**Kick-off: tethered inspection ROV**

Harbour survey firms and fish farms want an underwater drone to inspect walls, moorings and nets, and to bring up small objects. Two people launch it from a quay or small boat, and they repair it there with hand tools. We plan 20 a year, assembled by hand in our own workshop.

**Use**
- Depth 250 m, IP 68, in fresh and sea water. It must be trimmable for both, and rise by itself if power fails.
- Hold position in a current of 1 m/s from ahead or abeam.
- Control heave, roll and pitch as well as heading.
- Raise an 8 kg load (wet weight), which may hang 100 mm ahead of the middle.
- Give a forward view that tilts at least 80° up and down, and a fixed view astern.
- Give at least 8,000 lm ahead and 2,500 lm astern.
- Offer four tool ports with 24 V and 12 V, at least 80 W each.

**Handling**
- Fit a transport box of 1,000 × 650 × 400 mm inside.
- Weigh 40 kg at most in air.
- Take 600 N upward at the lifting point, 600 N of tether pull astern, and 170 N upward at a stern corner, where the second person takes hold.
- Stand on a quay without resting on optics or thrusters.
- A failed thruster motor should be changed in 30 minutes, without cutting cable.

**Given interfaces**
- The surface supply delivers 400 V DC and up to 2,600 W at the vehicle. Data share the tether.
- The tether ends in a 20 mm inline connector, and its cable grip has a 6 mm shackle.

**Cost**
- Build cost below €20,000 each, with no more than €8,000 of dedicated tooling for the whole product.

Processes and suppliers are open. I want the pressure parts tested before the first dive, and every thrust figure confirmed in a tank.

---

**Loads to design for**

At 250 m the sea presses with 1,025 × 9.81 × 250 = 2.5 MPa. With a drag coefficient of 1 over the whole envelope I reach below (824 × 564 × 330 mm), a 1 m/s current pushes with 95 N from ahead and 139 N from abeam. The payload adds 8 × 9.81 = 78 N.

**1. Eight fixed thrusters**

Four lift and four drive. Two lift thrusters abreast would be cheaper, but they cannot control pitch. The load 100 mm ahead makes 7.8 N m. The floats right the vehicle with about 333 N × 32 mm = 10.7 N m at most, so it would tip nose-down by tens of degrees. Four lift thrusters 340 mm apart in length correct this with 23 N per pair.

The drive thrusters toe in by 35°. I estimate 70 N from each, still to be tested. Ahead that gives 4 × 70 × cos 35° = 229 N, and abeam 161 N. At 30° the side force would be 140 N, hardly above the current's 139 N.

Ducts outside full-width floats would make the vehicle 564 + 2 × 123 = 810 mm wide, too much for the box. The lift ducts therefore stand in notches in the floats.

**2. A pressure hull in three lengths**

One long tube is simpler, but 26 connectors, sensors and plugs need flat sealing faces, and domes occupy its ends. I use two square-sided end hulls, each 217 mm long, joined by a plain turned tube. All are 6061-T6, which also carries heat to the water.

Each of the four joints has two O-rings, squeezed from 2.5 to 2.0 mm. The tube is thinnest under their grooves, at 3 mm: 2.5 × 48 / 3 = 40 MPa, against a yield near 275 MPa. Pressure pushes the joints shut, so four M6 tie rods only hold them at the surface. The bought domes are rated to 500 m.

**3. Motors that run flooded**

A dry motor would need eight rotating seals at 2.5 MPa. The stators come potted, and water runs through the motors. The shafts run in water-lubricated bushes with 0.07 mm of play. Thrust bears on the bushes' grooved flanges, at worst through a 12 mm collar: 70 N / 75 mm² = 0.9 MPa.

The beam current asks 139 / (4 × sin 35°) = 61 N of each drive thruster, or about 0.6 N m. The motor is rated at 0.7 N m and peaks at 0.9, without a reducer. At 3,500 rpm it delivers 257 W and loses (0.7 / 0.075)² = 87 W in its copper. Eight at full load would draw 2,750 W, so the control board trims them to the tether's 2,600 W.

The 92 mm propeller has 1.5 mm of clearance all round. Its blade sections are symmetrical, because the stern pair runs backward to go ahead.

**4. Foam for buoyancy**

Hollow floats fail at this depth. A 5 mm flat wall 200 mm wide would see about 0.3 × 2.5 × (200/5)² = 1,200 MPa. Rigid foam of 250 kg/m³ is good for 305 m. Formed ABS shells protect the main cores, and water fills the gaps round them.

Ballast bolts in the skids trim the vehicle: 10 in fresh water and 40 in sea water, out of 44 places.

**5. Separate paths for pull and pressure**

The tether pulls on a lug at the handle's stern end, never on its connector. Strip and handle stand on eight posts on the hull. If these share 600 N, each foot needs about 8 × 75 × 49 / 11 = 2.7 kN of stud preload to stay closed.

For lifting, suppose the two inner handle screws take everything. The 5 mm strip then sees 300 × 73 / 222 = 99 MPa.

The stern hoop is 6 × 14 mm. If leg and cross bar share 170 N, bending at a screw hole is about 85 × 75 / 53 = 120 MPa.

Skid tubes with HDPE runners carry the vehicle on the quay. Bent guards stand about 10 mm beyond each dome.

**6. Heat and power inside**

One 1,750 W converter is too small, so two work in parallel from 400 V to 48 V. At 97% they lose 2,600 × 0.03 = 78 W. A wedge presses their spreader against the tube through a thin pad, which costs about 1 K.

Motor controllers sit on end trays, wedged into keyways in the end hulls. A separate 12 V converter keeps control alive when thrusters load the bus. Each tool port has its own isolated 100 W converter.

**7. A camera at the dome's centre**

A servo tilts the bow camera ±90°. Camera and holder need only a few mN m, against 0.2 N m rated; the rest covers cable drag. The lead hangs in a loop.

**Making 20 a year**

- Milled: end hulls, frames, outriggers and heat parts. Flats and pockets come from solid, without castings.
- Turned: middle tube, motor metalwork, light bodies, bezels and posts.
- Laser-cut: deck, plates, rails and strip. The guards and the accessory channel are also bent, so they are 5052.
- Nylon powder printing in PA12: ducts, cones, propellers and camera holders. Moulds for two hollow ducts and two propeller hands would overrun the tooling limit.
- Vacuum-formed: float shells, on simple raised tools.
- Routed: foam cores, handle and float bands.
- Bought: domes, windows, motors, converters, controllers, cameras, connectors, seals and screws.

**Cables**

- Sixteen black leads run from thrusters and lights to plugs on the hull's sides.
- In the middle tube, 400 V runs mainly to port, and signals and 12 V mainly to starboard.
- Green wires earth every length of hull on bare metal.
- The end frames' leads lie in loose bights, so a frame can be drawn out before it is unplugged.

**Assembly and service**

1. Build and test motors and lights.
2. Slide the middle chassis into its tube and tighten its wedge.
3. Join the end hulls, plug in and wedge the end trays, then fit frames, domes and tie rods. Draw a vacuum to find leaks.
4. Add outriggers, plates, thrusters and lights.
5. Screw on the deck with its skids.
6. Add floats, handle, tow lug and anode.

Two long screws hold each motor in its duct. Its plug passes through the duct's wall, so no lead is cut.

**Check against the brief**

- Box: met, 824 × 564 × 330 mm in 1,000 × 650 × 400 mm.
- Mass: met by estimate, 33.8 kg with fresh-water ballast and about 35 kg with sea-water ballast, against 40 kg. My own aim of 30.25 kg is missed, because foam for this depth is heavy.
- Depth and IP 68: to be tested. The stresses above and the stated part ratings allow 250 m, but the end hulls, about 6 mm thick at their pockets, are still to be worked out, and the tether and tool connectors, temperature sensor, lamp windows and hull plugs still need a confirmed depth rating. The vacuum only finds leaks, so all pressure parts need a pressure test before the first dive.
- Current: to be tested in a tank, like every thrust figure. The margin abeam is only 161 to 139 N, and two of the four drive ducts work in reverse, both ahead and abeam. The tether's drag comes on top: 0.5 × 1,025 × 1.2 × 0.008 = 4.9 N per metre across the current, so 5 m use up the spare 22 N. The buyer must say how much hangs in the current; then toe-in and thruster size have to be worked out again.
- Attitude control and the 8 kg load: to be tested. With the load 100 mm ahead, level lifting needs about 31 N from each bow lift thruster and 8 N from each stern one. The load is raised by thrust, not floated.
- Trim: to be tested. Sea water lifts 34 × 0.025 = 0.85 kg more, and 30 more bolts with nuts take up about that.
- Rising without power: to be tested empty, missed with a load. I estimate only 0.2 kg of spare buoyancy, and a carried load must be dropped first. The foam's shrinkage at 250 m isn't counted yet; if it takes more than the spare, foam must be added. Before release the vehicle needs a hook or gripper that opens by itself when power fails, with enough foam to carry its own weight in water, or it would use up those 0.2 kg. The load then sinks unless it has a line of its own, and must come off before the vehicle is lifted out. The model still lacks this hook or gripper: its latch, which must let go under the load's 78 N, its fixing under the vehicle and the volume of its foam have to be worked out.
- Lifting, tether and stern loads: to be tested. The sections worked out above hold, with the post studs tight; the whole load paths need a proof load.
- Views: met, 90° of travel each way, with the line of sight clear of the frame at 80°, and one view astern. Near the ends of tilt the dome frame hides almost half the picture, and the guards show at the edges of a 120° view.
- Light: to be tested. The LEDs of 2,000 lm give 12,000 lm ahead and 4,000 lm astern, but reflectors and frosted windows take a share of that. If each takes 15%, 12,000 × 0.85² = 8,670 lm and 4,000 × 0.85² = 2,890 lm remain. LEDs of 1,500 lm would leave only 7,290 and 2,430 lm, even at losses of 10% each. The light is still to be measured under water with the lamps warm, since the larger LEDs heat them with 16 W instead of 12 and dim themselves when hot.
- Tool ports: met, four of 100 W, within the shared supply.
- Supply, tether and standing: met. Two 1,750 W converters take the 2,600 W, a 20.1 mm clamp holds the 20 mm connector, skids carry the weight with the lowest lamps 17 mm up, and the lug's 8 mm eye takes the 6 mm shackle.
- Motor change in 30 minutes: to be tested. A drive motor is the worst, with a lift duct behind it.
- Cost: not costed. Printing, laser cutting, formed shells and bought modules serve it, but quotes must confirm the €20,000 and the €8,000 of tooling before release.

design.py (build123d, millimetres) builds the pieces and their assembly, and ends with product, the parts list, where each made piece names the folder of its shop programs. Its other words: bodies: what moves as one, the first standing still; joins: how the copies of a body hold; joints: a tree, each at 0 in the pose drawn; cables: drawn only; order: each copy with the way it comes from, and how far; show: about six seconds of the product at work; set: formed after fitting; carries: the load of its use; yearly: how many are made in a year; spec: the ratings, loads, sizes and flows of such a product; drives: what moves each axis; tools: tool points with their payload. Part 1 of 4:

FILE: design.py
"""Tethered inspection ROV with eight ducted thrusters. x forward, y to port, z up."""

import functools
import math
from collections import defaultdict, namedtuple

from build123d import *


X, Y, Z = Vector(1, 0, 0), Vector(0, 1, 0), Vector(0, 0, 1)
SIDES = (-1, 1)
COARSE = {2: 0.4, 3: 0.5, 4: 0.7, 5: 0.8, 6: 1.0, 10: 1.5}
CLEAR = {2: 2.4, 3: 3.4, 4: 4.5, 5: 5.5, 6: 6.6, 10: 10.5}
PILOT = 1.8  # for 2.2 tapping screws
EDGE_BREAK = 0.3  # on the skid tubes' ends, and on both faces of the long plates and the channel, round outlines and windows

# A set of like holes: mouths, the way in, diameter, depth, pitch if tapped, and whether they run through.
Holes = namedtuple("Holes", "at way d depth pitch through")


def plain(at, way, d, depth, through=True):
    return Holes([Vector(p) for p in at], way, d, depth, 0, through)


def tapped(at, way, d, depth, through=False, pitch=None):
    return Holes([Vector(p) for p in at], way, d, depth, pitch or COARSE[d], through)


def polar(r, angle):
    return r * math.cos(math.radians(angle)), r * math.sin(math.radians(angle))


def mirrored(half):
    """A closed list of corners from those on the side where the first coordinate is positive."""
    return half + [(-u, *rest) for u, *rest in reversed(half)]


def both_sides(half):
    """The same where the second coordinate is positive."""
    return half + [(u, -v, *rest) for u, v, *rest in reversed(half)]


# ---- Hull: its pieces have their origin on the hull's axis, at the vehicle's middle ----
AXIS_Z = 170
HULL_IN, HULL_OUT = 115, 332
HULL_HALF_W, HULL_HALF_H, HULL_TOP_FLAT = 57, 60, 24
HULL_BORE, BORE_FLAT_Y, BORE_CORNER_R = 99, 46.5, 10.5  # a flat on each side of the bore holds its keyway
RIB_X, RIB_Z, RIB_R, HULL_EARTH_Z = (225, 308), 45, 6.5, 43  # a rib under the roof takes the hull's earth screw in its bare end
SEAL_BORE, SEAL_DEPTH, SPIGOT_D, SPIGOT_L = 100, 16, 99.94, 15  # H8/f7
SEAL_CORD, SEAL_ROOT, SEAL_GROOVE, SEAL_AT = 2.5, 96, 3.3, (4.5, 10.5)  # O-ring 94 x 2.5, stretched 2 % onto the root
TUBE_D, TUBE_BORE, COLLAR_D, COLLAR_L, COLLAR_RAMP = 100, 90, 109, 6, 9
TUBE_END = HULL_IN + SPIGOT_L
TAB_L, TAB_W, TAB_R, TAB_FLAT = 12, 14, 48.8, 45.2  # stands out of the middle tube's stern end, and takes its earth screw on a bare flat
RODS = [(s * y, z) for y, z in ((54, 35), (45, -46)) for s in SIDES]
ROD_L, ROD_SLOT_W, ROD_SLOT_Y, ROD_SLOT_Z = 735, 12, 41, -44
ROD_WASHER_T, ROD_IN_CAP = 1.6, 6.5  # a cap nut is locked on each rod's bow end, and a lock nut draws it tight from the stern
HULL_POCKETS, HULL_POCKET_DEPTH = [(208, s * 28, 112, 18, 6.5) for s in SIDES], 8  # lighten the underside
RAIL_T, RAIL_H, RAIL_SCREW_Z, RAIL_SCREW_X = 3, 22, -54, [144 + 60 * i for i in range(4)]
POST_Y, POST_X, BELLY_POST_X = 45, (138, 280), [38 * i for i in range(-2, 3)]
NOSE_X, NOSE_Y = 311, 35
FLOAT_POST_X, FLOAT_POST_Y = (135, 300), 17.5
RIGGER_X, RIGGER_SCREW_Z = 170, (-28, 23)
THRUSTER_PORTS = [(220, -24), (255, -24)]  # drive, lift
LIGHT_PORTS = [(202 + 35 * i, 12) for i in range(3)]  # upper, lower, skid
TETHER_X, AUX_X, ACCESSORY_SCREW_X = 279, (185, 225), (216, 239)
ANODE_X, ANODE_Y, ANODE_D, ANODE_T = 138, -20, 28, 6  # on a bare seat under the stern hull
KEYWAY_W, KEYWAY_Y = 6.3, 48  # carry an end tray and take its heat, 1.9 inside the seal seats; left bare
DOWEL_D, DOWEL_L, DOWEL_DEPTH, DOWEL_R = 3, 10, 6, 53.5  # clock the hulls to the middle tube, and the end frames to the hulls
FRAME_DOWEL, DOWEL_SEAT_D = polar(DOWEL_R, 120), 2.97  # reamed under size for the press

HULL_SIDE_HOLES = {s: [
    tapped([(x, s * HULL_HALF_W, z) for x, z in LIGHT_PORTS], -s * Y, 10, 12, True, 1.0),
    tapped([(x, s * HULL_HALF_W, z) for x, z in THRUSTER_PORTS], -s * Y, 10, 18, True, 1.0),
    tapped([(RIGGER_X, s * HULL_HALF_W, z) for z in RIGGER_SCREW_Z], -s * Y, 5, 8.5),
    tapped([(x, s * HULL_HALF_W, RAIL_SCREW_Z) for x in RAIL_SCREW_X], -s * Y, 4, 6.2)] for s in SIDES}
HULL_DOWEL_HOLES = [plain([p], way, DOWEL_SEAT_D, DOWEL_DEPTH + 1, False) for p, way in (((HULL_IN, 0, DOWEL_R), X), ((HULL_OUT, *FRAME_DOWEL), -X))]
HULL_TOP_HOLES = [tapped([(x, s * FLOAT_POST_Y, HULL_HALF_H) for x in FLOAT_POST_X for s in SIDES], -Z, 5, 9.3)]
HULL_BOTTOM_HOLES = [
    tapped([(x, s * POST_Y, -HULL_HALF_H) for x in POST_X for s in SIDES], Z, 5, 10, True),
    tapped([(NOSE_X, s * NOSE_Y, -HULL_HALF_H) for s in SIDES], Z, 5, 11.5),
    tapped([(ANODE_X, ANODE_Y, -HULL_HALF_H)], Z, 5, 10.3),
    tapped([(x, POST_Y, -HULL_HALF_H) for x in ACCESSORY_SCREW_X], Z, 4, 10, True),
    tapped([(x, 0, -HULL_HALF_H) for x in AUX_X], Z, 12, 12, True, 1.0),
    tapped([(TETHER_X, 0, -HULL_HALF_H)], Z, 20, 13, True, 1.5)]
HULL_EARTH_HOLE = [tapped([(RIB_X[1], 0, HULL_EARTH_Z)], -X, 3, 7)]
TAB_HOLE = [tapped([(TAB_R, 0, -TUBE_END - TAB_L / 2)], -X, 3, TAB_R - TAB_FLAT, True)]

# ---- Frames, dome and guards: z points out of the hull, y up ----
END_FRAME_T, DOME_FRAME_T, FRAME_BORE = 12, 11, 80
FRAME_CHAMFER, OPENING_CHAMFER = 1.5, 0.8
FRAME = mirrored([(62, -60, 6), (62, 43, 8), (44, 43, 5), (26, 60, 3)])
FACE_X = HULL_OUT + END_FRAME_T + DOME_FRAME_T
DOME_R, DOME_WALL, DOME_FLANGE_D, DOME_FLANGE_T = 47, 7, 100, 5
DOME_PLAY, DOME_GROOVE_D, DOME_GROOVE_DEPTH = 0.6, 86, 1.95  # O-ring 86 x 2.5
FRAME_SCREWS = [polar(54, 30 + 60 * i) for i in range(6)]
MOUNT_SCREWS = [polar(44, 45 + 90 * i) for i in range(4)]
GUARD_SCREWS = [(57, -12), (57, 12)]
JACK_SCREWS, FRAME_EARTH = [polar(55, 60 + 180 * i) for i in range(2)], polar(44, 70)  # two M5 screws jack the frame off its seals
END_FRAME_HOLES = [plain([(u, v, END_FRAME_T) for u, v in RODS], -Z, CLEAR[6], END_FRAME_T),
                   plain([(*FRAME_DOWEL, END_FRAME_T)], -Z, DOWEL_D + 0.2, END_FRAME_T),
                   tapped([(u, v, END_FRAME_T) for u, v in FRAME_SCREWS], -Z, 4, END_FRAME_T, True),
                   tapped([(u, v, END_FRAME_T) for u, v in JACK_SCREWS], -Z, 5, END_FRAME_T, True)]
SPIGOT_HOLES = [tapped([(u, v, -SPIGOT_L) for u, v in MOUNT_SCREWS + [FRAME_EARTH]], Z, 3, 7)]
DOME_FRAME_HOLES = [plain([(u, v, 0) for u, v in RODS], Z, CLEAR[6], DOME_FRAME_T),
                    plain([(u, v, 0) for u, v in FRAME_SCREWS], Z, CLEAR[4], DOME_FRAME_T),
                    tapped([(s * u, v, 0) for u, v in GUARD_SCREWS for s in SIDES], Z, 4, DOME_FRAME_T, True)]
GUARD_T, GUARD_Y, GUARD_FOOT_Y, GUARD_TOP, GUARD_BOTTOM = 3, 76, 52, 27, -58
GUARD_NOSE = [(48, GUARD_TOP, 6), (59, 2, 45), (51, -35, 45), (13, GUARD_BOTTOM, 20)]  # out from the frame, up
GUARD_EYE = (49, 0, 5)
GUARD_TAB = [(37, GUARD_BOTTOM, 6), (GUARD_FOOT_Y, GUARD_BOTTOM), (GUARD_FOOT_Y, -37), (37, -37, 8)]  # lies bare under the lower tie rod's nut
GUARD_HOLES = [plain([(u, v, 0) for u, v in GUARD_SCREWS], Z, CLEAR[4], GUARD_T), plain([(*RODS[-1], 0)], Z, CLEAR[6], GUARD_T)]
GUARD_SLOTS, GUARD_SLOT = [(28, 18 - 11 * i) for i in range(5)], (23, 6.5)

# ---- Thruster carrier ----
SIDE_Y, PLATE_T, SIDE_HALF_L, SIDE_Z = 128, 5, 285, (143, 191)
TOP_Z, TOP_Y, TOP_HALF_L = 206, 58, 325
SIDE_SCREWS = [(s * 7, z) for z in (155, 180) for s in SIDES]
RIGGER_W, RIGGER_ROOT_Y, RIGGER_FOOT_Z, RIGGER_ARM_Z = 26, 90, 136, (149.5, 185)
RIGGER_TOP_SCREWS, RIGGER_WINDOW = [(s * 8, y) for y in (65, 84) for s in SIDES], (85, 167.5, 42, 25, 6.5)
TIE_X, TIE_L, TIE_W, TIE_H, TIE_SCREW_Z = 265, 38, 12, 20, 185  # joins side plate and top plate behind each drive thruster
TIE_Y, TIE_SIDE_SCREWS, TIE_TOP_SCREWS = SIDE_Y - PLATE_T - TIE_W / 2, (-7, 7), (-14, 14)
RIGGER_ROOT_HOLES = [plain([(0, RIGGER_ROOT_Y, AXIS_Z + z) for z in RIGGER_SCREW_Z], -Y, CLEAR[5], RIGGER_ROOT_Y - HULL_HALF_W)]
RIGGER_ARM_HOLES = [tapped([(x, SIDE_Y - PLATE_T, z) for x, z in SIDE_SCREWS], -Y, 4, 12.5)]
RIGGER_TOP_HOLES = [tapped([(x, y, TOP_Z - PLATE_T) for x, y in RIGGER_TOP_SCREWS], -Z, 5, 12.5)]
TIE_HOLES = [tapped([(x, SIDE_Y - PLATE_T, TIE_SCREW_Z) for x in TIE_SIDE_SCREWS], -Y, 4, TIE_W, True),
             tapped([(x, TIE_Y, TOP_Z - PLATE_T) for x in TIE_TOP_SCREWS], -Z, 4, 12.5)]

# ---- Thruster: z = 0 at the mouth, the water leaves toward -z, the mount lies toward +x ----
LIFT_MOUTH, DRIVE_MOUTH, TOE_IN = (170, 211, 254), (357, 160, 162), 35
DUCT_R, RING_T, RING_BORE_R, RING_SPIGOT_R, RING_SPIGOT_L = 61.5, 9, 51.5, 54, 5
DUCT_L, THROAT_R, THROAT_Z, TAIL_R, TAPER_Z = 103, 47.5, -48, 50.5, -34
HUB_R, NACELLE_Z, NACELLE_BORE, CONE_TIP = 20, (-42, -18), 14.5, 20
DUCT_CELL = [(49.5, -84), (52, -84), (56, -62), (59.5, TAPER_Z), (59.5, -RING_T), (56, -RING_T), (56, -16.5), (53, -16.5), (50.4, -32), (49.5, THROAT_Z)]
CELL_END, CELL_WEB_Z = 22, (-52, -24)  # the cell runs round from one side of the mount to the other; a short web stands behind each strut
CELL_VENTS, CELL_VENT, CELL_DRAIN_Z = (24, 90), (6, 4), -82  # notches under the ring, at the cell's highest points both upright and lying
PRINT_PLAY = 0.25  # a side, round a pilot in a printed seat
STRUT_T, LEAD_STRUT_T = 5, 9
LEAD_D, LEAD_WAY_D, LEAD_R, LEAD_BEND, LEAD_SLANT = 4.5, 5.4, 11, 14, 28
LEAD_SLIT, PLUG_WAY_D, PLUG_WAY_Z, BUNG_L = 4, 15.2, -56.5, 8  # the motor's plug passes the wall, and its lead snaps into the strut
CONE_SCREW_R, CONE_SEAT_Z, CONE_POCKET_W = 14.5, -12.5, 6.2  # the screws' pockets are open to the outside down to their seats
NACELLE_FLUSH_D, NACELLE_FLUSH_Z = 4, (-37, -23)  # between the struts: one row washes the collar's thrust face, the other lets the air out
FOOT_T, FOOT_W, FOOT_L, FOOT_SCREWS = 12, 40, 30, [(u, s * 13) for u in (9, 22) for s in SIDES]
PYLON_X, PYLON_H, PYLON_SCREWS = (240, 283), 38, [(x, s * 13) for x in (248, 275) for s in SIDES]
INSERT_HOLE, INSERT_L = 5.6, 8  # for an M4 heat-set insert, 6.3 over its knurl
LEAD_SLOT, LEAD_NOTCH = (264, 26, 15.5), (LIFT_MOUTH[0], 194, 8)  # in the side plate; they clear the thrusters' leads and pass their plugs
BASE_Z, BOSS_D, BOSS_L, BASE_TUBE_END, BUSH_D = (-48, -42), 14, 3, -83, 8
STATOR_D, STATOR_BORE, STATOR_Z, TEETH = 28, 12, (-81, -51), 9
ROTOR_D, YOKE_BORE, MAGNET_BORE, ROTOR_Z, POLES = 35, 32, 29, (-89, -49), 12
BELL_Z, PRESS = (-91.5, -85.1), 0.03  # the seats of stator, magnet ring and bell are then knurled, and sealed with epoxy as they are pressed
BELL_RECESS, BELL_WEB = (13, 28), 3  # the bell is stainless like its shaft and magnet ring, and is hollowed between hub and rim
BUSH_BORE, THRUST_D, THRUST_T = 6.05, 14, 1  # a bush closes to 6.02 in its seat; its flange runs on a ground washer
SHAFT_D, SHAFT_SEAT_D, SHAFT_END, COLLAR_Z = 5.95, 5, -29, -37.9
PROP_R, PROP_PITCH, BLADE_Z, PROP_TIP, PROP_SEAT_Z = 46, 90, -68, -109, -96.5
BLADE = [(18.5, 24, 4.2), (28, 23, 3.2), (38, 20, 2.4), (47, 16, 1.8)]  # radius, chord, thickness
BLADE_PHASE, PROP_SCREWS, FLUSH_HOLES = 22, [(0, s * 8.5) for s in SIDES], [(s * 9.5, 0) for s in SIDES]
BASE_HOLES = [tapped([(0, s * CONE_SCREW_R, BASE_Z[1]) for s in SIDES], -Z, 3, 6, True),
              plain([(LEAD_R, 0, BASE_Z[1])], -Z, LEAD_WAY_D, 6)]
BELL_HOLES = [tapped([(u, v, BELL_Z[0]) for u, v in PROP_SCREWS], Z, 3, BELL_WEB, True),
              plain([(u, v, BELL_Z[0]) for u, v in FLUSH_HOLES], Z, 3, BELL_WEB)]

# ---- Lights: z = 0 at the body's face, the beam along +z ----
LIGHT_X, LIGHT_Y, LIGHT_Z = 336, 85, (167, 115.5)
LIGHT_D, LIGHT_L, LIGHT_FIX_Z, LIGHT_PORT_X = 42, 46, -39, -7
WINDOW_D, WINDOW_T, APERTURE = 30, 5, 24
WELL_D, WELL_Z, LED_T = 21, -14, 1.6
WINDOW_GROOVE = (24, 2.7, 1.55)  # O-ring 24 x 2: bore, width, depth
BEZEL_T, SKID_BEZEL_T, BEZEL_SCREWS = 3, 6, [polar(18, 60 * i) for i in range(6)]
BEZEL_FLARE, SKID_BEZEL_FLARE, SKID_BEZEL_NECK = (1.5, 1.5), (2.5, 5), (46, 2)  # flares: across, deep; the neck shows as a seam at the tube's end
LED_SCREWS = [(0, s * 7.5) for s in SIDES]
LIGHT_FACE_HOLES = [tapped([(u, v, 0) for u, v in BEZEL_SCREWS], -Z, 3, 8), tapped([(u, v, WELL_Z) for u, v in LED_SCREWS], -Z, 2, 4.2)]
LIGHT_BACK_HOLES = [tapped([(LIGHT_PORT_X, 0, -LIGHT_L)], Z, 10, 10, pitch=1.0)]
LIGHT_LEAD_HOLE = [plain([(LIGHT_PORT_X, 0, WELL_Z)], -Z, 5, LIGHT_L + WELL_Z - 10)]
LIGHT_FIX_HOLE = [tapped([(LIGHT_D / 2, 0, LIGHT_FIX_Z)], -X, 4, 8.5)]
BRACKET_W, BRACKET_T, BRACKET_BORE, BRACKET_SCREW_Y = 49, 16, 42.2, 12
BRACKET_X = LIGHT_X + LIGHT_FIX_Z
BRACKET_TOP_HOLES = [tapped([(0, s * BRACKET_SCREW_Y, TOP_Z - PLATE_T) for s in SIDES], -Z, 5, 12)]

# ---- Floats: x = 0 at the vehicle's middle, z = 0 at the band's seam ----
BAND_Z, BAND_T, BAND_W = 251.5, 6, 13
FLOAT_TOP, FLOAT_BOTTOM, FLOAT_DRAFT, FLOAT_TOP_R, FLOAT_BOTTOM_R = 27.5, 33.5, 4, 11, 8
FLOAT_NOSE, FLOAT_HALF_W, FLOAT_HEEL, NOTCH_R = 358, 282, 2, 68
BAND = both_sides([(FLOAT_NOSE, 205, 70), (326, FLOAT_HALF_W, 55), (LIFT_MOUTH[0] + NOTCH_R, FLOAT_HALF_W, 32),
                   (LIFT_MOUTH[0] + NOTCH_R, LIFT_MOUTH[1] - NOTCH_R, NOTCH_R), (LIFT_MOUTH[0] - NOTCH_R, LIFT_MOUTH[1] - NOTCH_R, NOTCH_R),
                   (LIFT_MOUTH[0] - NOTCH_R, FLOAT_HALF_W, 34), (FLOAT_HEEL, FLOAT_HALF_W, 30), (FLOAT_HEEL, 100, 0)])
SKIN, ROOT_R, FLANGE_INSET, BOLT_INSET, BOLT_PITCH = 2, 1.5, 2.5, 7, 50.5
BAND_BOLTS = [(FLOAT_NOSE - BOLT_INSET, BOLT_PITCH * i) for i in range(-4, 5)] + [(x, s * y) for s in SIDES for x, y in [
    (331.5, 251), (287, FLOAT_HALF_W - BOLT_INSET), (252.5, 267.5), (LIFT_MOUTH[0] + NOTCH_R + BOLT_INSET, 245),
    (LIFT_MOUTH[0] + polar(NOTCH_R + BOLT_INSET, 25)[0], LIFT_MOUTH[1] - polar(NOTCH_R + BOLT_INSET, 25)[1]),
    (LIFT_MOUTH[0], LIFT_MOUTH[1] - NOTCH_R - BOLT_INSET), (LIFT_MOUTH[0] - polar(NOTCH_R + BOLT_INSET, 25)[0], LIFT_MOUTH[1] - polar(NOTCH_R + BOLT_INSET, 25)[1]),
    (92, 260.5), (48, FLOAT_HALF_W - BOLT_INSET), (15.5, 268), *[(FLOAT_HEEL + BOLT_INSET, y) for y in (245, 165, 75)]]]
TUNNEL_Z, TUNNEL_ROOF, TUNNEL_FOOT, TUNNEL_BLEND = 240 - BAND_Z, 29, 52, 16
SCOOP_R, SCOOP_DEPTH, SCOOP_AT, SCOOP_SLOPE, SCOOP_BLEND = 70, 15, (345, 186), 11, 24
CORE_GAP, CORE_R, CORE_BED = 0.8, 10, 0.5  # a bed of sealant between the two cores takes up the play in their height
VENT_D, VENT_INSET, FLUE_W = 6, 28.5, 6.5  # the room round the cores floods and drains by flues, each from a hole in the floor to one in the roof
VENTS = [(x, s * y, s * way) for s in SIDES for x, y, way in [
    (FLOAT_NOSE - VENT_INSET, 68, 0), (272, FLOAT_HALF_W - VENT_INSET, 90), (50, FLOAT_HALF_W - VENT_INSET, 90), (FLOAT_HEEL + VENT_INSET, 68, 180)]]  # x, y, the way out
FLOAT_POSTS = [(x, s * FLOAT_POST_Y) for x in FLOAT_POST_X for s in SIDES]
FLOAT_POST_D, FLOAT_COLLAR_D, FLOAT_POST_FLATS, FLOAT_HOLE_D = 10, 13, 11, 10.6
HANDLE_SCREW_X, HEAD_WELL_D, HEAD_WELL_DEPTH = (62, 255), 13, 2.5
SIDE_FLOAT, SIDE_FLOAT_Z = (310, 65, 65), 135  # foam between the outriggers; its foot stands below the side plate
SIDE_FLOAT_LOBE = (200, 6.5)  # reaches in between the middle tube's collars
SIDE_FLOAT_PAD_GAP = 1  # two pads on it fill the top plate's long windows
SADDLE_L, SADDLE_HALF_W, SADDLE_Z, SADDLE_BEVEL = 198, 48, (190, 238), 20  # foam on the middle tube, which brings the vehicle to neutral

# ---- Handle ----
STRIP_T, STRIP_HALF_L, STRIP_HALF_W = 5, 329, 24
STRIP_BELLY = (170, 30)  # half length and half width of the part that carries the lifting eye to the inner posts
HANDLE_T, HANDLE_Z, HANDLE_TOP = 24, BAND_Z + FLOAT_TOP + STRIP_T, 330
HANDLE = mirrored([(308, HANDLE_Z, 0), (308, 297, 3), (246, HANDLE_TOP, 170)])
GRIP_X, GRIP_Z, GRIP_R = (77, 206), (289, 317), 8
LIFT_EYE = (302, 31)
HANDLE_EYES = [(47, 311, 14), (27, 311, 6), (46, 298, 6), (231, 307, 15), (272, 298, 8), (287, 295, 7)]
HANDLE_EYE_HOLES = [plain([(s * x, HANDLE_T / 2, z) for s in SIDES], -Y, d, HANDLE_T) for x, z, d in HANDLE_EYES]
HANDLE_INSERT = (10, 14)  # outer thread and length of the M6 inserts
HANDLE_HOLES = [tapped([(s * x, 0, HANDLE_Z) for x in HANDLE_SCREW_X for s in SIDES], Z, HANDLE_INSERT[0], HANDLE_INSERT[1] + 3)]

# ---- Tow lug: a fork round the handle's stern end, on the last two float posts; z = 0 on the strip ----
# It takes the 6 mm shackle of the tether's cable grip, clear of dome and thrusters. A tether that rises at 20 degrees pulls through the vehicle's middle
TOW_T, TOW_FORK_X, TOW_SLOT_X, TOW_WEB_X, TOW_CORNER_R = 19, -284, -312, -320, 4.2
TOW_EYE_X, TOW_EYE_D, TOW_FIN_W = -331, 8, 10
TOW_SCREWS = [(-FLOAT_POST_X[1], s * FLOAT_POST_Y) for s in SIDES]
TOW_HOLES = [plain([(x, y, TOW_T) for x, y in TOW_SCREWS], -Z, CLEAR[5], TOW_T)]
TOW_EYE = [plain([(TOW_EYE_X, TOW_FIN_W / 2, TOW_T / 2)], -Y, TOW_EYE_D, TOW_FIN_W)]

# ---- Deck and skids ----
DECK_Z, DECK_T, STERN_X = 88, 3, -356
SKID_Y, SKID_Z, SKID_D, SKID_WALL, SKID_X = 139, 41, 48.3, 3, (-339, 358)  # 1 1/2 inch pipe
BLOCK_X, BLOCK_L, BLOCK_W, BLOCK_PITCH = (-227, 247), 66, 26, 18
COVER_L, COVER_H, COVER_SEAT = 58, 13, 3
SKID_SEAT_D, SKID_SEAT_L = 42.5, 50  # both ends are opened out for the light and the cap
DECK = both_sides([(335, 70, 8), (281, 152, 5), (213, 152, 5), (150, 82, 20), (-120, 82, 20), (-193, 152, 5), (-261, 152, 4), (STERN_X, 51, 8)])
DECK_WINDOWS, VENT_WINDOW_D = [(-42, 0, 104, 50), (90, 0, 130, 50)], 44  # x, y, length, width
ANODE_WINDOW_D = ANODE_D + 2  # the anode and its key pass deck and channel
HOOP_T, HOOP_W, HOOP_Y, HOOP_R, HOOP_EDGE_R = 6, 14, 123, 21, 2
HOOP_LEG_X, HOOP_LEG_SCREW_X, HOOP_BAR_SCREW_Y = -262, -285, 48  # legs and cross bar lie under the deck
DECK_PERFORATIONS = [(19 + 38 * i, s * 70) for i in range(-3, 4) for s in SIDES]
POST_D, POST_L = 19, AXIS_Z - HULL_HALF_H - DECK_Z
POST_PILOT_D, POST_PILOT_L, POST_PILOT_HOLE = 7.6, 2.5, 7.8  # posts and nose block stand in the deck
BELLY_W, BELLY_H, BELLY_HALF_L = 12, 10, 114.5
NOSE_L, NOSE_HALF_W = 20, 45
CHANNEL_T, CHANNEL_Y, CHANNEL_X, CHANNEL_Z, CHANNEL_NOSE = 2, 62, (-150, 292), 47, (150, 235, 67)
CHANNEL_WINDOWS, CHANNEL_WINDOW_Z = [(-128, -28), (-10, 52), (66, 128)], (53, 75)
CHANNEL_WEB_WINDOWS = [*DECK_WINDOWS, (237, 0, 140, 50)]
CLAMP_L, CLAMP_W, CLAMP_H, CLAMP_PITCH, CLAMP_SLIT, SOCKET_D, TETHER_D = 20, 44, 13, 30, 1.5, 20, 8
CLAMP_BORE, SOCKET_Z = SOCKET_D + 0.1, (-18, 28)  # the tether's pull goes to the tow lug, so its plug hangs slack in the socket
LEAD_CLAMP = Vector(-330, -42, DECK_Z - DECK_T - CLAMP_H)
SOCKET_CLAMP = Vector(-240, 70, LEAD_CLAMP.Z)  # leaves room for the tether's plug ahead of the hoop
ELBOW_DROP, PLUG_AT, PLUG_L = 10, 18, 44
LEAD_SOCKET_STEM, LEAD_PLUG_Z = 8, (5, 26)  # from the hull's side
RUNNER_X, RUNNER_L, RUNNER_W, RUNNER_NOSE, RUNNER_PITCH = [10 + 230 * i for i in (-1, 0, 1)], 229, 25, (21, 7), 61
RUNNER_TOP, RUNNER_SEAT_Z, RUNNER_EYE_Z, RUNNER_EDGE_R = 19.5, 10, 10, 2
RIVET_D, RIVET_L, RIVET_ROOM, RIVET_ROOM_R = 7, 9, 9, SKID_D / 2 + 1  # M5 rivet nuts in the tubes, and the room for their heads
RUNNER_EYES = [plain([((i - 1.5) * RUNNER_PITCH, RUNNER_W / 2, RUNNER_EYE_Z) for i in range(4)], -Y, 6, RUNNER_W)]
RUNNER_HOLES = [plain([(s * RUNNER_PITCH, 0, 0) for s in SIDES], Z, 10, RUNNER_SEAT_Z, False),
                plain([(s * RUNNER_PITCH, 0, 0) for s in SIDES], Z, CLEAR[5], 18)]
RUNNER_RELIEFS = [plain([(s * RUNNER_PITCH, 0, RUNNER_TOP) for s in SIDES], -Z, RIVET_ROOM, RUNNER_TOP + RIVET_ROOM_R - SKID_Z, False)]
CAP_L, CAP_SPIGOT_L, CAP_SCREW_X, TRAY_SEAT, TRAY_SCREWS = 19, 24, 14, -3.5, [(14, s * 9) for s in SIDES]
CAP_FLAT_X, CAP_LEAD_IN = 5, 2.5  # the lead-in lifts the spigot's lower half into the tube
SKID_STOP_X = (168, 240)  # the first screw holds down the ballast tray's nose
SKID_LEAD_X, SKID_LEAD_D = 292, 16  # passes the light's plug
BALLAST_W, BALLAST_T, BALLAST_PITCH, BALLAST_PLACES, BALLAST_FIRST = 39, 3, 22, 22, 42
BALLAST_FITTED = range(5)  # the places that trim it level in fresh water; sea water takes 15 more in each skid
CAP_TRAY_HOLES = [tapped([(x, y, TRAY_SEAT) for x, y in TRAY_SCREWS], Z, 4, 10.5)]
CAP_LOCK_HOLE = [tapped([(CAP_SCREW_X, 0, LIGHT_D / 2)], -Z, 4, 10.5)]

# ---- Electronics and cameras, about the hull's axis ----
# The middle chassis is wedged into the middle tube. An end tray plugs into each of its ends, and is wedged in its hull's keyways.
TRAY_T, TRAY_HALF_L, TRAY_HALF_W = 3, 150, 40
END_TRAY_T, END_TRAY_X, END_TRAY_WINDOW, EAR_L = 6, (TRAY_HALF_L, 296), (207, 0, 24, 68, 4.5), 8
GIB_L, GIB_TIP, GIB_TAPER = 121, 6.5, 20  # its M3 screw draws it toward the hull's mouth, with 3 kN on each keyway
GIB_DRAW = 9  # left between the gib, just touching, and the tray's ear: 0.4 of spread, of which the hull's give and the tolerances take 0.22
GIB_X = (END_TRAY_X[1] - EAR_L - GIB_DRAW - GIB_L, END_TRAY_X[1] - EAR_L - GIB_DRAW)
BOARD_T, BOARD_W, BOARD_R, BOARD_Z, BOARD_EDGE, STANDOFF_D = 1.6, 70, 2, 9, 5, 4.2
THRUSTER_BOARD, CONTROL_BOARD, TETHER_BOARD = (223, 142), (-82, 112), (-76, 100)  # middle, length; the control board is fitted turned about
DRIVER, DRIVER_X, DRIVER_Y, DRIVER_PITCH, DRIVER_SOCKET = (60, 17, 12), 254, (9.25, 27.75), 44, (6, 12, 7)
PORT_CONVERTER, PORT_CONVERTER_X, PORT_CONVERTER_Y, PORT_CONVERTER_PITCH = (40, 36, 13), 172, 19, 28
POWER_PLUG_X, SIGNAL_PLUG_X, SIGNAL_PLUG_Y = -11, -22, (4.5, 30)  # under the thruster board, in the tray's window
LIGHT_PLUG_X, LIGHT_PLUG_Y, AUX_PLUG = (41, 49, 57), 31, (49, 8.8)  # the hull's leads all plug in at the board's outer end
DRAWER_PINS, AUX_PEGS = (-64, 19.5, 4.2), (44, 2.36, 3)  # in the thruster board: x, half pitch, hole
THRUSTER_PLUGS = {"temperature": (43, -23), "depth": (43, 23), "leak": (54, -23), "compass": (54, 23), "servo": (65, -23), "camera": (65, 23)}
CONTROL_PLUGS = {"supply": (-49, 14), "bow": (-28, -29.5), "stern": (33, 28), "network": (10, 26)}
TETHER_PLUGS = {"tether": (-38, 12), "bow": (41, 18), "stern": (41, 0), "control": (41, -18), "modem": (-21, -31)}
POLE_PITCH = 7.62  # of the 400 V plugs
DRAWER_HALF_W, DRAWER_TOP, DRAWER_SOCKET_L, DRAWER_PLUG_L, DRAWER_NOSE, DRAWER_SCREW_Y = 24, 23, 10, 14, (6.5, 40, 7), 28.5
DRAWER_X, DRAWER_Z, DRAWER_NOTCH = TRAY_HALF_L - DRAWER_SOCKET_L / 2, 17, (9, 32)
MIDDLE_GROMMET_Y, TETHER_GROMMET, GROMMET_D = 27, (-132, 20), 12
EARTH_STUD, TUBE_STUD, LUG_T, TOOTHED_T = (132, 20), (-TUBE_END - TAB_L / 2, 33), 0.8, 0.4
LUG_TOP = TOOTHED_T + LUG_T
SERVO_LEAD, PROBE, PROBE_X, COMPASS = (-30, 3.8), (16, 8, 4), 303, (14, 4, 12)
SLACK_X = 205  # an end frame's leads lie in loose bights over the thruster board as far as this, and let the frame come 180 out
BRICK, BRICK_X, BRICK_HOLES, BRICK_Z, SPACER_D = (111, 36, 9.5), 67.5, [(a * 51.5, b * 13) for a in SIDES for b in SIDES], -35, 5.4
PAD_T, PAD_SQUEEZE, PAD_HALF_L = 0.5, 0.1, 118
SPREADER_HALF_L, SPREADER_HALF_W, SPREADER_R, SPREADER_TOP, SPREADER_RAMP = 129, 24, TUBE_BORE / 2 - (PAD_T - PAD_SQUEEZE), BRICK_Z + 1, 5
BRICK_SCREWS = [(s * BRICK_X + x, y) for s in SIDES for x, y in BRICK_HOLES]
SPREADER_HOLES = [tapped([(x, y, BRICK_Z) for x, y in BRICK_SCREWS], -Z, 3, 8.5, True)]
STEM_HALF_L, STEM_W, FLANGE_X, FLANGE_T, FLANGE_SCREWS = 10, 16, 24.5, 6, [(19, s * 4.5) for s in SIDES]
WEDGE_L, WEDGE_FOOT, WEDGE_SCREW_Z = 14, 26, 35.5  # 45 degrees; 3 N m on its M5 screw, from the bow, presses the pad on the bore with 1.4 kN
WEDGE_SPRING_D, WEDGE_SPRING_L = 11, 5.5  # four conical washers, 6.2 when free, keep that force as the pad settles
MODULE, MODULE_PITCH, MODULE_X = (42, 50, 16), 58, {"Tether modem": -47, "Ethernet switch": 47, "Control converter": -92}
COMPUTER, COMPUTER_X, CHIP, CHIP_X = (55, 40, 5), 22, 15, 10.5
CHIP_PAD_T, CHIP_PAD_SQUEEZE = 3, 0.75  # stays squeezed by 4 to 46 % over the 0.64 that the chip's height may stray each way
STRAP_T, STRAP_FOOT, STRAP_Z = 6, 11, BOARD_Z + BOARD_T + COMPUTER[2] + CHIP_PAD_T - CHIP_PAD_SQUEEZE
MOUNT_D, MOUNT_T, MOUNT_WINDOW, LUG_Y = 94, 4, (44, 46), 32
MOUNT_Z = HULL_OUT - SPIGOT_L - FACE_X
CAMERA_W, CAMERA_Z, LENS_D, LENS_Z = 20, (-21.5, -5.5), 12, 3
BOX_W, BOX_H, BOX_WALL, COVER_T, COVER_SCREW_Y = 28, 33, 2, 2, 13.3
SERVO, SERVO_X, SERVO_OFFSET, SERVO_PITCH, SPLINE_D = (22.6, 12, 23), 14.5, 5.3, 28, 4.8
FORK_X, FORK_T, PIVOT_D, PIVOT_L = (-19, 18), 4, 4, 10
HORN_HUB, HORN_W, HORN_L, HORN_T = 7, 4, 14, 2.5


def outline(corners, inset=0):
    """A face through corners (u, v, radius), listed anticlockwise, moved inward by inset."""
    points, turns = [Vector(c[0], c[1]) for c in corners], []
    for k, p in enumerate(points):
        a, b = (p - points[k - 1]).normalized(), (points[(k + 1) % len(points)] - p).normalized()
        turn = math.atan2(a.cross(b).Z, a.dot(b))
        left = Z.cross(a + b).normalized()
        p += left * (inset / math.cos(turn / 2))
        r = corners[k][2] if len(corners[k]) > 2 else 0
        r = max(r - math.copysign(1, turn) * inset, 0) if r else 0
        run = r * math.tan(abs(turn) / 2)
        if abs(turn) > 1e-6:
            turns.append((p - a * run, p + left * math.copysign(r / math.cos(turn / 2) - r, turn), p + b * run, r))
    edges = []
    for k, (start, middle, end, r) in enumerate(turns):
        if (start - turns[k - 1][2]).length > 1e-6:
            edges.append(Edge.make_line(turns[k - 1][2], start))
        if r:
            edges.append(Edge.make_three_point_arc(start, middle, end))
    return Face(Wire(edges))


def window(x, y, length, width, r=8):
    return outline([(x + a * length / 2, y + b * width / 2, r) for a, b in ((1, -1), (1, 1), (-1, 1), (-1, -1))])


def drill(*sets):
    """Cuts holes in the piece that is being built. Under a blind thread the tap drill goes on for 1.5 pitches."""
    for holes in sets:
        cuts = [(holes.d, holes.depth)]
        if holes.pitch and not holes.through:
            cuts.append((round(holes.d - holes.pitch, 1), holes.depth + 1.5 * holes.pitch))
        for d, depth in cuts:
            add([Solid.make_cylinder(d / 2, depth, Plane(p, z_dir=holes.way)) for p in holes.at], mode=Mode.SUBTRACT)


def turned(profile, mode=Mode.ADD, axis=Axis.Z):
    """Revolves corners (radius, height, rounding) about the axis, in the piece that is being built."""
    plane = Plane.XZ if axis == Axis.Z else Plane((0, 0, 0), x_dir=Y, z_dir=-Z)
    revolve(plane * outline(profile), axis, mode=mode)


def disc(d, z0, z1, at=(0, 0), mode=Mode.ADD):
    add(Solid.make_cylinder(d / 2, z1 - z0, Plane((*at, z0))), mode=mode)


def block(x, y, z, mode=Mode.ADD):
    add(Solid.make_box(x[1] - x[0], y[1] - y[0], z[1] - z[0], Plane((x[0], y[0], z[0]))), mode=mode)


def radial_plane(r, angle):
    """Square to a radius at r from the z axis, with its second axis along z."""
    return Plane((*polar(r, angle), 0), x_dir=(*polar(1, angle + 90), 0), z_dir=(*polar(1, angle), 0))


def span(size):
    return -size / 2, size / 2


# ======== Hull ========
def bore_section(ribbed):
    with BuildSketch() as section:
        Circle(HULL_BORE / 2)
        Rectangle(2 * BORE_FLAT_Y, 2 * HULL_BORE, mode=Mode.INTERSECT)
        if ribbed:
            with Locations(Location((0, RIB_Z), 90)):
                Circle(RIB_R, mode=Mode.SUBTRACT)
        fillet(section.vertices(), BORE_CORNER_R)
    return section.sketch


def make_end_hull():
    with BuildPart() as hull:
        shoulder = HULL_HALF_H - (HULL_HALF_W - HULL_TOP_FLAT)
        with BuildSketch(Plane.YZ.offset(HULL_IN)):
            add(outline(mirrored([(HULL_HALF_W, -HULL_HALF_H), (HULL_HALF_W, shoulder), (HULL_TOP_FLAT, HULL_HALF_H)])))
            with Locations([(s * (ROD_SLOT_Y + 10), ROD_SLOT_Z) for s in SIDES]):
                Rectangle(20, ROD_SLOT_W, mode=Mode.SUBTRACT)
        extrude(amount=HULL_OUT - HULL_IN)
        extrude(Plane.YZ.offset(HULL_IN) * bore_section(False), RIB_X[0] - HULL_IN, dir=X, mode=Mode.SUBTRACT)
        extrude(Plane.YZ.offset(RIB_X[0]) * bore_section(True), RIB_X[1] - RIB_X[0], dir=X, mode=Mode.SUBTRACT)
        r, seat = HULL_BORE / 2, SEAL_BORE / 2
        turned([(0, HULL_IN), (seat + 1, HULL_IN), (seat, HULL_IN + 1.73), (seat, HULL_IN + SEAL_DEPTH), (0, HULL_IN + SEAL_DEPTH)], Mode.SUBTRACT, Axis.X)
        turned([(0, RIB_X[1]), (r, RIB_X[1]), (r, HULL_OUT - SEAL_DEPTH), (seat, HULL_OUT - SEAL_DEPTH), (seat, HULL_OUT - 1.73), (seat + 1, HULL_OUT), (0, HULL_OUT)], Mode.SUBTRACT, Axis.X)
        extrude([Pos(0, 0, -HULL_HALF_H) * window(*w) for w in HULL_POCKETS], HULL_POCKET_DEPTH, dir=Z, mode=Mode.SUBTRACT)
        block((HULL_IN, HULL_OUT), span(2 * KEYWAY_Y), span(KEYWAY_W), Mode.SUBTRACT)
        drill(*HULL_SIDE_HOLES[-1], *HULL_SIDE_HOLES[1], *HULL_TOP_HOLES, *HULL_BOTTOM_HOLES, *HULL_DOWEL_HOLES, *HULL_EARTH_HOLE)
    return hull.part


def spigot(root, way):
    """The outside of a sealing spigot with its two grooves, from the shoulder to the tip."""
    r, corners = SPIGOT_D / 2, [(SPIGOT_D / 2, 0)]
    for at in SEAL_AT:
        corners += [(r, at - SEAL_GROOVE / 2), (SEAL_ROOT / 2, at - SEAL_GROOVE / 2), (SEAL_ROOT / 2, at + SEAL_GROOVE / 2), (r, at + SEAL_GROOVE / 2)]
    return [(u, root + way * v) for u, v in corners + [(r, SPIGOT_L - 1), (r - 0.6, SPIGOT_L)]]


def tube_end(way):
    return [(TUBE_D / 2, way * (HULL_IN - COLLAR_L - COLLAR_RAMP)), (COLLAR_D / 2, way * (HULL_IN - COLLAR_L)), (COLLAR_D / 2, way * HULL_IN), *spigot(way * HULL_IN, way)]


MIDDLE_TUBE = [*tube_end(1), (TUBE_BORE / 2 + 1, TUBE_END), (TUBE_BORE / 2, TUBE_END - 2),
               (TUBE_BORE / 2, -TUBE_END - TAB_L), (TAB_R, -TUBE_END - TAB_L), (TAB_R, -TUBE_END), *reversed(tube_end(-1))]


def earth_tab():
    """What stays of the skirt on the tube's stern end, seen along the axis."""
    return window(TAB_FLAT + TAB_W / 2, 0, TAB_W, TAB_W, 0)


def dowel_notches():
    """In the collars, seen along the piece's x."""
    return [window(0, s * HULL_IN, DOWEL_D + 0.2, 2 * (DOWEL_L - DOWEL_DEPTH) + 3, 1.5) for s in SIDES]


def make_middle_tube():
    with BuildPart() as tube:
        turned(MIDDLE_TUBE)
        extrude([Plane.YZ.offset(DOWEL_R - DOWEL_D / 2 - 0.2) * notch for notch in dowel_notches()], COLLAR_L, dir=X, mode=Mode.SUBTRACT)
        with BuildSketch(Plane.XY.offset(-TUBE_END)):
            Circle(COLLAR_D / 2)
            add(earth_tab(), mode=Mode.SUBTRACT)
        extrude(amount=-TAB_L, mode=Mode.SUBTRACT)
        drill(*TAB_HOLE)
    return tube.part


def make_end_frame():
    with BuildPart() as frame:
        extrude(outline(FRAME), END_FRAME_T)
        turned([(0, 0), *spigot(0, -1), (0, -SPIGOT_L)])
        disc(FRAME_BORE, -SPIGOT_L, END_FRAME_T, mode=Mode.SUBTRACT)
        with BuildSketch(Plane.XY.offset(END_FRAME_T)):
            Circle(DOME_GROOVE_D / 2 + SEAL_GROOVE)
            Circle(DOME_GROOVE_D / 2, mode=Mode.SUBTRACT)
        extrude(amount=-DOME_GROOVE_DEPTH, mode=Mode.SUBTRACT)
        drill(*END_FRAME_HOLES, *SPIGOT_HOLES)
    return frame.part


def make_dome_frame():
    with BuildPart() as frame:
        extrude(outline(FRAME), DOME_FRAME_T)
        chamfer(frame.edges().group_by(Axis.Z)[-1], FRAME_CHAMFER)
        disc(2 * DOME_R + DOME_PLAY, 0, DOME_FRAME_T, mode=Mode.SUBTRACT)
        chamfer(frame.faces().sort_by(Axis.Z)[-1].inner_wires()[0].edges(), OPENING_CHAMFER)
        disc(DOME_FLANGE_D + DOME_PLAY, 0, DOME_FLANGE_T, mode=Mode.SUBTRACT)
        drill(*DOME_FRAME_HOLES)
    return frame.part


def make_dome():
    with BuildPart() as dome:
        inner = DOME_R - DOME_WALL
        turned([(inner, -DOME_FRAME_T), (DOME_FLANGE_D / 2, -DOME_FRAME_T), (DOME_FLANGE_D / 2, DOME_FLANGE_T - DOME_FRAME_T),
                (DOME_R, DOME_FLANGE_T - DOME_FRAME_T), (DOME_R, DOME_R, DOME_R), (0, DOME_R), (0, inner), (inner, inner, inner)])
    return dome.part


def guard_side():
    with BuildSketch() as side:
        add(outline([(0, GUARD_BOTTOM), *reversed(GUARD_NOSE), (0, GUARD_TOP)]))
        with Locations(GUARD_SLOTS):
            RectangleRounded(*GUARD_SLOT, 2, mode=Mode.SUBTRACT)
        with Locations(GUARD_EYE[:2]):
            Circle(GUARD_EYE[2] / 2, mode=Mode.SUBTRACT)
    return side.sketch


def make_left_guard():
    """Stands on the dome frame's face, on its +x side."""
    with BuildPart() as guard:
        t = GUARD_T
        extrude(Plane.XZ.offset(-GUARD_TOP) * outline([(GUARD_FOOT_Y, 0), (GUARD_Y, 0, 2 * t), (GUARD_Y, 70), (GUARD_Y - t, 70), (GUARD_Y - t, t, t), (GUARD_FOOT_Y, t)]),
                GUARD_TOP - GUARD_BOTTOM, dir=-Y)
        extrude(Plane.ZY * guard_side(), GUARD_Y, dir=X, mode=Mode.INTERSECT)
        extrude(outline(GUARD_TAB), t)
        drill(*GUARD_HOLES)
    return guard.part


def make_right_guard():
    with BuildPart() as guard:
        add(mirror(make_left_guard(), Plane.YZ, mode=Mode.PRIVATE))
    return guard.part


def make_lower_rail():
    with BuildPart() as rail:
        with BuildSketch():
            add(window((HULL_IN + HULL_OUT) / 2, RAIL_H / 2, HULL_OUT - HULL_IN, RAIL_H, 1))
            with Locations([(x, HULL_HALF_H + RAIL_SCREW_Z) for x in RAIL_SCREW_X]):
                Circle(CLEAR[4] / 2, mode=Mode.SUBTRACT)
        extrude(amount=RAIL_T / 2, both=True)
    return rail.part


# ======== Thruster carrier, drawn on the port side ========
RIGGER = [(HULL_HALF_W, RIGGER_FOOT_Z), (RIGGER_ROOT_Y, RIGGER_FOOT_Z, 2), (RIGGER_ROOT_Y, RIGGER_ARM_Z[0], 2.5), (SIDE_Y - PLATE_T, RIGGER_ARM_Z[0]),
          (SIDE_Y - PLATE_T, RIGGER_ARM_Z[1]), (RIGGER_ROOT_Y, RIGGER_ARM_Z[1], 2.5), (RIGGER_ROOT_Y, TOP_Z - PLATE_T), (HULL_HALF_W, TOP_Z - PLATE_T)]

def make_outrigger():
    with BuildPart() as rigger:
        with BuildSketch(Plane.YZ):
            add(outline(RIGGER))
            add(window(*RIGGER_WINDOW), mode=Mode.SUBTRACT)
        extrude(amount=RIGGER_W / 2, both=True)
        drill(*RIGGER_ROOT_HOLES, *RIGGER_ARM_HOLES, *RIGGER_TOP_HOLES)
    return rigger.part


def make_plate_tie():
    with BuildPart() as tie:
        block(span(TIE_L), (TIE_Y - TIE_W / 2, TIE_Y + TIE_W / 2), (TOP_Z - PLATE_T - TIE_H, TOP_Z - PLATE_T))
        drill(*TIE_HOLES)
    return tie.part


def make_side_plate():
    with BuildPart() as plate:
        with BuildSketch():
            add(window(0, sum(SIDE_Z) / 2, 2 * SIDE_HALF_L, SIDE_Z[1] - SIDE_Z[0], 3))
            with Locations([(s * RIGGER_X + x, z) for s in SIDES for x, z in SIDE_SCREWS] + [(s * x, DRIVE_MOUTH[2] + z) for s in SIDES for x, z in PYLON_SCREWS]):
                Circle(CLEAR[4] / 2, mode=Mode.SUBTRACT)
            with Locations([(s * TIE_X + x, TIE_SCREW_Z) for s in SIDES for x in TIE_SIDE_SCREWS]):
                Circle(CLEAR[4] / 2, mode=Mode.SUBTRACT)
            with Locations([(s * LEAD_SLOT[0], DRIVE_MOUTH[2]) for s in SIDES]):
                SlotOverall(*LEAD_SLOT[1:], mode=Mode.SUBTRACT)
            with Locations([(s * LEAD_NOTCH[0], LEAD_NOTCH[1]) for s in SIDES]):
                Circle(LEAD_NOTCH[2], mode=Mode.SUBTRACT)
        extrude(amount=PLATE_T)
    return plate.part


TOP_PLATE_HOLES = [tapped([(s * LIFT_MOUTH[0] + v, SIDE_Y - u, PLATE_T) for s in SIDES for u, v in FOOT_SCREWS], -Z, 4, PLATE_T, True)]
TOP_PLATE_SCREWS = [(s * RIGGER_X + x, y) for s in SIDES for x, y in RIGGER_TOP_SCREWS]
TOP_PLATE_TIES = [(s * TIE_X + x, TIE_Y) for s in SIDES for x in TIE_TOP_SCREWS]
LONG_WINDOW, SHORT_WINDOW = (72, 93, 136, 48), (240, 87, 76, 36)  # x, y, length, width
TOP_PLATE_WINDOWS = [(s * x, *rest) for s in SIDES for x, *rest in (LONG_WINDOW, SHORT_WINDOW)]


def make_top_plate():
    with BuildPart() as plate:
        with BuildSketch():
            add(outline(mirrored([(TOP_HALF_L, TOP_Y, 3), (TOP_HALF_L, 108, 6), (300, SIDE_Y, 10)])))
            with Locations(TOP_PLATE_SCREWS + [(s * BRACKET_X, LIGHT_Y + t * BRACKET_SCREW_Y) for s in SIDES for t in SIDES]):
                Circle(CLEAR[5] / 2, mode=Mode.SUBTRACT)
            with Locations(TOP_PLATE_TIES):
                Circle(CLEAR[4] / 2, mode=Mode.SUBTRACT)
            add([window(*w) for w in TOP_PLATE_WINDOWS], mode=Mode.SUBTRACT)
        extrude(amount=PLATE_T)
        drill(*TOP_PLATE_HOLES)
    return plate.part


# ======== Thruster ========
LEAD_KNEE = Vector(LEAD_R + LEAD_BEND, 0, NACELLE_Z[0]) + Vector(polar(LEAD_BEND, 90 - LEAD_SLANT)[0], 0, polar(LEAD_BEND, 90 - LEAD_SLANT)[1])
LEAD_WAY = Vector(polar(1, LEAD_SLANT)[0], 0, -polar(1, LEAD_SLANT)[1])


def duct_with(mount):
    """The nozzle with its four struts and the motor's nacelle, printed in one with its mount. Its wall has one flooded cell, vented at the top and drained at the bottom."""
    with BuildPart() as duct:
        with BuildSketch(Plane.XZ):
            with BuildLine():
                Polyline((TAIL_R, -DUCT_L), (0, -DUCT_L), (0, -RING_T), (DUCT_R, -RING_T), (DUCT_R, TAPER_Z))
                Spline((DUCT_R, TAPER_Z), (58, -62), (TAIL_R, -DUCT_L), tangents=((0, -1), (-0.17, -1)))
            make_face()
        revolve(axis=Axis.Z)
        add(mount)
        bore, seat = RING_SPIGOT_R + PRINT_PLAY, -RING_T - RING_SPIGOT_L - 0.3
        with BuildSketch(Plane.XZ):
            with BuildLine():
                Polyline((THROAT_R, THROAT_Z), (THROAT_R, 2 - DUCT_L), (THROAT_R + 1, -DUCT_L), (0, -DUCT_L), (0, -RING_T), (bore + 0.5, -RING_T),
                         (bore, -RING_T - 0.5), (bore, seat), (RING_BORE_R, seat))
                TangentArc((THROAT_R, THROAT_Z), (RING_BORE_R, seat), tangent=(0, 1))
            make_face()
        revolve(axis=Axis.Z, mode=Mode.SUBTRACT)
        with BuildPart(mode=Mode.SUBTRACT):
            revolve(Plane.XZ.rotated((0, 0, CELL_END)) * outline(DUCT_CELL), Axis.Z, 360 - 2 * CELL_END)
            block(span(2 * DUCT_R), span(STRUT_T + 2), CELL_WEB_Z, Mode.SUBTRACT)
            block(span(STRUT_T + 2), span(2 * DUCT_R), CELL_WEB_Z, Mode.SUBTRACT)
        for s in SIDES:
            extrude([radial_plane(DUCT_R + 1, s * angle) * window(0, -RING_T, CELL_VENT[0], 2 * CELL_VENT[1], 2) for angle in CELL_VENTS], -4.5, mode=Mode.SUBTRACT)
            drill(plain([(*polar(THROAT_R + 3.5, s * CELL_VENTS[0]), CELL_DRAIN_Z)], Vector(polar(1, s * CELL_VENTS[0])), 5, 6))
        disc(2 * HUB_R, *NACELLE_Z)
        for angle in range(0, 360, 90):
            thick = STRUT_T if angle else LEAD_STRUT_T
            for r, z, chord in ((HUB_R - 2, -30, 22), (THROAT_R + 5, -38, 21)):
                with BuildSketch(radial_plane(r, angle)):
                    with Locations((0, z)):
                        SlotOverall(chord, thick, rotation=90)
            loft(ruled=True)
        r = NACELLE_BORE / 2
        turned([(0, NACELLE_Z[0]), (r + 0.5, NACELLE_Z[0]), (r, NACELLE_Z[0] + 0.5), (r, NACELLE_Z[1] - 0.5), (r + 0.5, NACELLE_Z[1]), (0, NACELLE_Z[1])], Mode.SUBTRACT)
        drill(plain([(0, s * CONE_SCREW_R, NACELLE_Z[0]) for s in SIDES], Z, CLEAR[3], NACELLE_Z[1] - NACELLE_Z[0]))
        drill(*[plain([(0, 0, z) for z in NACELLE_FLUSH_Z], Vector(polar(1, angle)), NACELLE_FLUSH_D, HUB_R + 1) for angle in range(45, 360, 90)])
        with BuildLine() as way:
            TangentArc((LEAD_R, 0, NACELLE_Z[0]), LEAD_KNEE, tangent=Z)
            Line(LEAD_KNEE, LEAD_KNEE + LEAD_WAY * 75)
        with BuildSketch(Plane((LEAD_R, 0, NACELLE_Z[0]))):
            Circle(LEAD_WAY_D / 2)
        sweep(path=way.wire(), mode=Mode.SUBTRACT)
        with BuildSketch(Plane.XZ):
            with BuildLine():
                knee, slope = (LEAD_KNEE.X, LEAD_KNEE.Z), LEAD_WAY.X / LEAD_WAY.Z
                TangentArc((LEAD_R, NACELLE_Z[0]), knee, tangent=(0, 1))
                Polyline(knee, (knee[0] + (PLUG_WAY_Z - knee[1]) * slope, PLUG_WAY_Z), (LEAD_R, PLUG_WAY_Z), (LEAD_R, NACELLE_Z[0]))
            make_face()
        extrude(amount=LEAD_SLIT / 2, both=True, mode=Mode.SUBTRACT)
        drill(plain([(HUB_R, 0, PLUG_WAY_Z)], X, PLUG_WAY_D, 80))
    return duct.part


FOOT_X, FOOT_Z = LIFT_MOUTH[1] - SIDE_Y, TOP_Z - LIFT_MOUTH[2]


def make_lift_duct():
    with BuildPart() as mount:
        extrude(Plane.XY.offset(FOOT_Z) * outline(both_sides([(FOOT_X + FOOT_L, FOOT_W / 2, 6), (FOOT_X - 12, FOOT_W / 2, 30), (40, 36)])), FOOT_T)
        extrude(Plane.XZ * outline([(THROAT_R, -68), (FOOT_X, -68), (FOOT_X, FOOT_Z), (THROAT_R, FOOT_Z)]), 11, both=True)
        extrude(Plane.XZ * outline([(THROAT_R, -97), (FOOT_X, -88, 4), (FOOT_X, FOOT_Z), (THROAT_R, FOOT_Z)]), 2, both=True)
        mouths = [(FOOT_X + u, v, FOOT_Z + FOOT_T) for u, v in FOOT_SCREWS]
        drill(plain(mouths, -Z, CLEAR[4], FOOT_T), plain(mouths, -Z, 8.5, 5))
    return duct_with(mount.part)


def drive_frame(end, side):
    """Where a drive thruster's mouth lies: turned toward the middle by the toe-in, with its mount inboard."""
    c, s = polar(1, TOE_IN)
    return Plane((end * DRIVE_MOUTH[0], side * DRIVE_MOUTH[1], DRIVE_MOUTH[2]), x_dir=(-end * s, -side * c, 0), z_dir=(end * c, -side * s, 0)).location


def make_drive_duct():
    with BuildPart() as mount:
        plan = outline([(PYLON_X[0], SIDE_Y), (PYLON_X[1], SIDE_Y), (304, 146), (260, 186), (PYLON_X[0], 150, 20)])
        extrude(Plane.XY.offset(DRIVE_MOUTH[2]) * plan, PYLON_H / 2, both=True)
        drill(plain([(x, SIDE_Y, DRIVE_MOUTH[2] + z) for x, z in PYLON_SCREWS], Y, INSERT_HOLE, INSERT_L + 1.5))
    return duct_with(drive_frame(1, 1).inverse() * mount.part)


RING = [(RING_BORE_R, -RING_T - RING_SPIGOT_L), (RING_SPIGOT_R - 0.5, -RING_T - RING_SPIGOT_L), (RING_SPIGOT_R, 0.5 - RING_T - RING_SPIGOT_L), (RING_SPIGOT_R, -RING_T),
        (DUCT_R, -RING_T), (DUCT_R, 0, 3), (RING_BORE_R, 0, 6)]


def make_duct_ring():
    with BuildPart() as ring:
        turned(RING)
    return ring.part


def make_cone():
    with BuildPart() as cone:
        root, pilot = NACELLE_Z[1], NACELLE_BORE / 2 - PRINT_PLAY
        with BuildSketch(Plane.XZ):
            with BuildLine():
                Polyline((0, CONE_TIP), (0, root - 3), (pilot - 0.5, root - 3), (pilot, root - 2.5), (pilot, root), (HUB_R, root))
                TangentArc((HUB_R, root), (0, CONE_TIP), tangent=(0, 1))
            make_face()
        revolve(axis=Axis.Z)
        with BuildSketch(Plane.XY.offset(CONE_SEAT_Z)):
            with Locations([(0, s * HUB_R) for s in SIDES]):
                SlotCenterToCenter(2 * (HUB_R - CONE_SCREW_R), CONE_POCKET_W, rotation=90)
        extrude(amount=CONE_TIP - CONE_SEAT_Z, mode=Mode.SUBTRACT)
        drill(plain([(0, s * CONE_SCREW_R, CONE_SEAT_Z) for s in SIDES], -Z, CLEAR[3], CONE_SEAT_Z - root))
    return cone.part


BASE = [(BUSH_D / 2 + 0.3, BASE_TUBE_END), (STATOR_BORE / 2 - 0.4, BASE_TUBE_END), ((STATOR_BORE + PRESS) / 2, BASE_TUBE_END + 1), ((STATOR_BORE + PRESS) / 2, STATOR_Z[1]),
        (BOSS_D / 2, STATOR_Z[1]), (BOSS_D / 2, BASE_Z[0]), (HUB_R - 0.3, BASE_Z[0]), (HUB_R - 0.3, BASE_Z[1]), (BOSS_D / 2, BASE_Z[1]),
        (BOSS_D / 2, BASE_Z[1] + BOSS_L - 0.5), (BOSS_D / 2 - 0.5, BASE_Z[1] + BOSS_L), (BUSH_D / 2 + 0.3, BASE_Z[1] + BOSS_L),
        (BUSH_D / 2, BASE_Z[1] + BOSS_L - 0.3), (BUSH_D / 2, BASE_TUBE_END + 0.3)]
BELL = [(SHAFT_SEAT_D / 2, BELL_Z[0]), (ROTOR_D / 2 - 0.55, BELL_Z[0]), (ROTOR_D / 2 - 0.05, BELL_Z[0] + 0.5), (ROTOR_D / 2 - 0.05, ROTOR_Z[0]), ((YOKE_BORE + PRESS) / 2, ROTOR_Z[0]),
        ((YOKE_BORE + PRESS) / 2, BELL_Z[1] - 0.6), (YOKE_BORE / 2 - 0.4, BELL_Z[1]), (SHAFT_SEAT_D / 2, BELL_Z[1])]
SHOULDER_Z = BELL_Z[1] + THRUST_T
SHAFT = [(0, BELL_Z[0]), (SHAFT_SEAT_D / 2 - 0.3, BELL_Z[0]), ((SHAFT_SEAT_D + PRESS) / 2, BELL_Z[0] + 0.6), ((SHAFT_SEAT_D + PRESS) / 2, SHOULDER_Z),
         (SHAFT_D / 2, SHOULDER_Z), (SHAFT_D / 2, SHAFT_END - 0.5), (SHAFT_D / 2 - 0.5, SHAFT_END), (0, SHAFT_END)]
